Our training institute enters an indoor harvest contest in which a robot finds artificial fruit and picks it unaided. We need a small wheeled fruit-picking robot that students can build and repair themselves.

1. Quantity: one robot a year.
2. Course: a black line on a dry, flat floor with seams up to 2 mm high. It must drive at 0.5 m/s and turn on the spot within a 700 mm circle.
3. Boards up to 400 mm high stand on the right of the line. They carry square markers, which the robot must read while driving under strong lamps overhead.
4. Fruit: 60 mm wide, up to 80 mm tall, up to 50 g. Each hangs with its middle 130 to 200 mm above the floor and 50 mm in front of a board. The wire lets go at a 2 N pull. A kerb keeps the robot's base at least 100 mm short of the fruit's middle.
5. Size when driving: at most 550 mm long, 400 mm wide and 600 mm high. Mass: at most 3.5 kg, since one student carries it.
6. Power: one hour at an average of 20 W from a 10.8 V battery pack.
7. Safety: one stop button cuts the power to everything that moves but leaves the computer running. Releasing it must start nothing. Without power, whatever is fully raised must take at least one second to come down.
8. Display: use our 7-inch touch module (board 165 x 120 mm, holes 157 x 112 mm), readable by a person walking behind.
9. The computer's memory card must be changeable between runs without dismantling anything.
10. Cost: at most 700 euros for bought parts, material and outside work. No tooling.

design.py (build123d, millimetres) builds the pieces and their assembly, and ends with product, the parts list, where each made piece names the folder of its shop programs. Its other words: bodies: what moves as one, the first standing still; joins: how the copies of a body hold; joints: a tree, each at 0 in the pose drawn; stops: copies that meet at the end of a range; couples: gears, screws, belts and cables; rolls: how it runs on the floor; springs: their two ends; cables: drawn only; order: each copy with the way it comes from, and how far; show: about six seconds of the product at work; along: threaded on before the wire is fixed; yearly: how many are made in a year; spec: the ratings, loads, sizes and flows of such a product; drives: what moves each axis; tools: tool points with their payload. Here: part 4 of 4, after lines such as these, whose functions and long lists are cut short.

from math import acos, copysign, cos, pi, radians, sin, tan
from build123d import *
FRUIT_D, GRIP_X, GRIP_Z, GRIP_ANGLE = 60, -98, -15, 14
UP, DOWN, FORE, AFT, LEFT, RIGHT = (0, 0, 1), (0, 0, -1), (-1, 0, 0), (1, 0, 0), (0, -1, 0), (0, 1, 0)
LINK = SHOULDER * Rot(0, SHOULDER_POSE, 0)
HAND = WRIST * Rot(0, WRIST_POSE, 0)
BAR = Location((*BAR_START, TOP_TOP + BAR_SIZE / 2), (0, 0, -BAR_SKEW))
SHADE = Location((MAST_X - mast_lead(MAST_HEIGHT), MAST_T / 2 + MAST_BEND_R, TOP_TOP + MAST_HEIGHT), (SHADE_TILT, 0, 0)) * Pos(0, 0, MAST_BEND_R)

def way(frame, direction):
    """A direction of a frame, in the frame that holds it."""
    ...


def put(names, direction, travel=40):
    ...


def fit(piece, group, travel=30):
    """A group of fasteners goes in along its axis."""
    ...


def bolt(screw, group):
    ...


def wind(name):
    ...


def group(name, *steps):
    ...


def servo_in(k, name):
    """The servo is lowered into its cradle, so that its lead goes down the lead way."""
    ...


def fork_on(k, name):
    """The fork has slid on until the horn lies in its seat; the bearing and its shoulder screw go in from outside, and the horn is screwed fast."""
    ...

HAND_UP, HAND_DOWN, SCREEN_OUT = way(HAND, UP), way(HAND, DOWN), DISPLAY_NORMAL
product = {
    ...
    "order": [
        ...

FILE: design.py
        group("hand", {"put": ["Palm-1"]},
              put(["Micro servo-1", "Micro output-1"], HAND_DOWN), fit("Micro servo screw", "lugs"),
              put("Micro horn-1", HAND_UP), put("Driven finger-1", HAND_UP, 50), fit("Micro horn screw", "driven finger"),
              put("Pivot sleeve-1", HAND_UP), put("Idler finger-1", HAND_UP, 50), put("Pivot washer-1", HAND_UP),
              fit("Finger pivot screw", "idler finger"), fit("Lock nut", "idler finger"),
              put("Hand camera-1", HAND_UP), fit("Screw M3x16", "hand camera"), put([f"Finger pad-{k}" for k in range(1, 5)], HAND_UP)),
        group("arm", {"put": ["Arm link-1"]}, *servo_in(2, "wrist"), put("@hand", way(HAND, FORE), 50), *fork_on(2, "wrist"), put("Tape flag-1", way(LINK, UP))),
        {"put": ["@arm"], "path": [way(LINK, (-6, 0, 0)), (-50, 0, 0)]}, *fork_on(1, "shoulder"),
        put("Damper hub-1", RIGHT, 20), put(["Damper case-1", "Damper shaft-1"], RIGHT, 20), fit("Screw M3x8", "damper"),
        put("Computer bay-1", UP, 70), put("Main switch-1", RIGHT),
        group("top deck", {"put": ["Top deck-1"]},
              put("Cross bar-1", UP), *bolt("Screw M3x12", "cross bar"),
              put("Tube plug-1", way(BAR, LEFT)), put("Inertial sensor-1", UP),
              put("Mast foot-1", UP), *bolt("Screw M3x12", "mast foot"), put("Mast-1", LEFT), *bolt("Screw M3x12", "mast"),
              put(["Stop switch-1", "Stop button-1"], UP), put("Stop switch nut-1", DOWN),
              fit("Spacer", "controller"), fit("Screw M3x8", "controller spacers")),
        put("@top deck", UP), fit("Post screw", "upper post heads"),
        put("Controller board-1", UP), fit("Screw M3x6", "controller"),
        group("display case", {"put": ["Display case-1"]}, fit("Insert", "bezel", 10)),
        put("@display case", SCREEN_OUT), fit("Screw M3x10", "display case"),
        put(["Display board-1", "Display glass-1"], SCREEN_OUT), fit("Servo screw", "panel"), put("Display bezel-1", SCREEN_OUT), fit("Bezel screw", "bezel"),
        put(["Display plug-1", "Angled plug-3"], RIGHT),
        put("Webcam-1", LEFT, 70), wind("Webcam tape-1"), group("shade", {"put": ["Shade-1"]}, wind("Shade facing-1")), put("@shade", way(SHADE, RIGHT), 60), wind("Shade tape-1"),
        wind("Mast tie-1"), wind("Mast tie-2"), wind("Arm tie-1"), wind("Lead tie-1"),
    ],
    "show": [
        {"move": {"roll": 120, "shoulder": 45, "wrist": -28, "gripper": 50}, "seconds": 1.6},
        {"move": {"roll": 200}, "seconds": 0.8},
        {"move": {"gripper": GRIP_ANGLE}, "seconds": 0.6},  # the four pads close round the fruit
        {"move": {"shoulder": 22, "wrist": -45, "roll": 140}, "seconds": 0.9},
        {"move": {"shoulder": 70, "wrist": -10, "roll": 0}, "seconds": 1.2},
        {"move": {"shoulder": 0, "wrist": -20}, "seconds": 1.2},
        {"move": {"gripper": 60}, "seconds": 0.4},
        {"move": {"gripper": 0, "wrist": 0}, "seconds": 0.5},
    ],
    "spec": {"grams": 2500, "volts": 10.8, "watts": 20, "run_hours": 1},
}
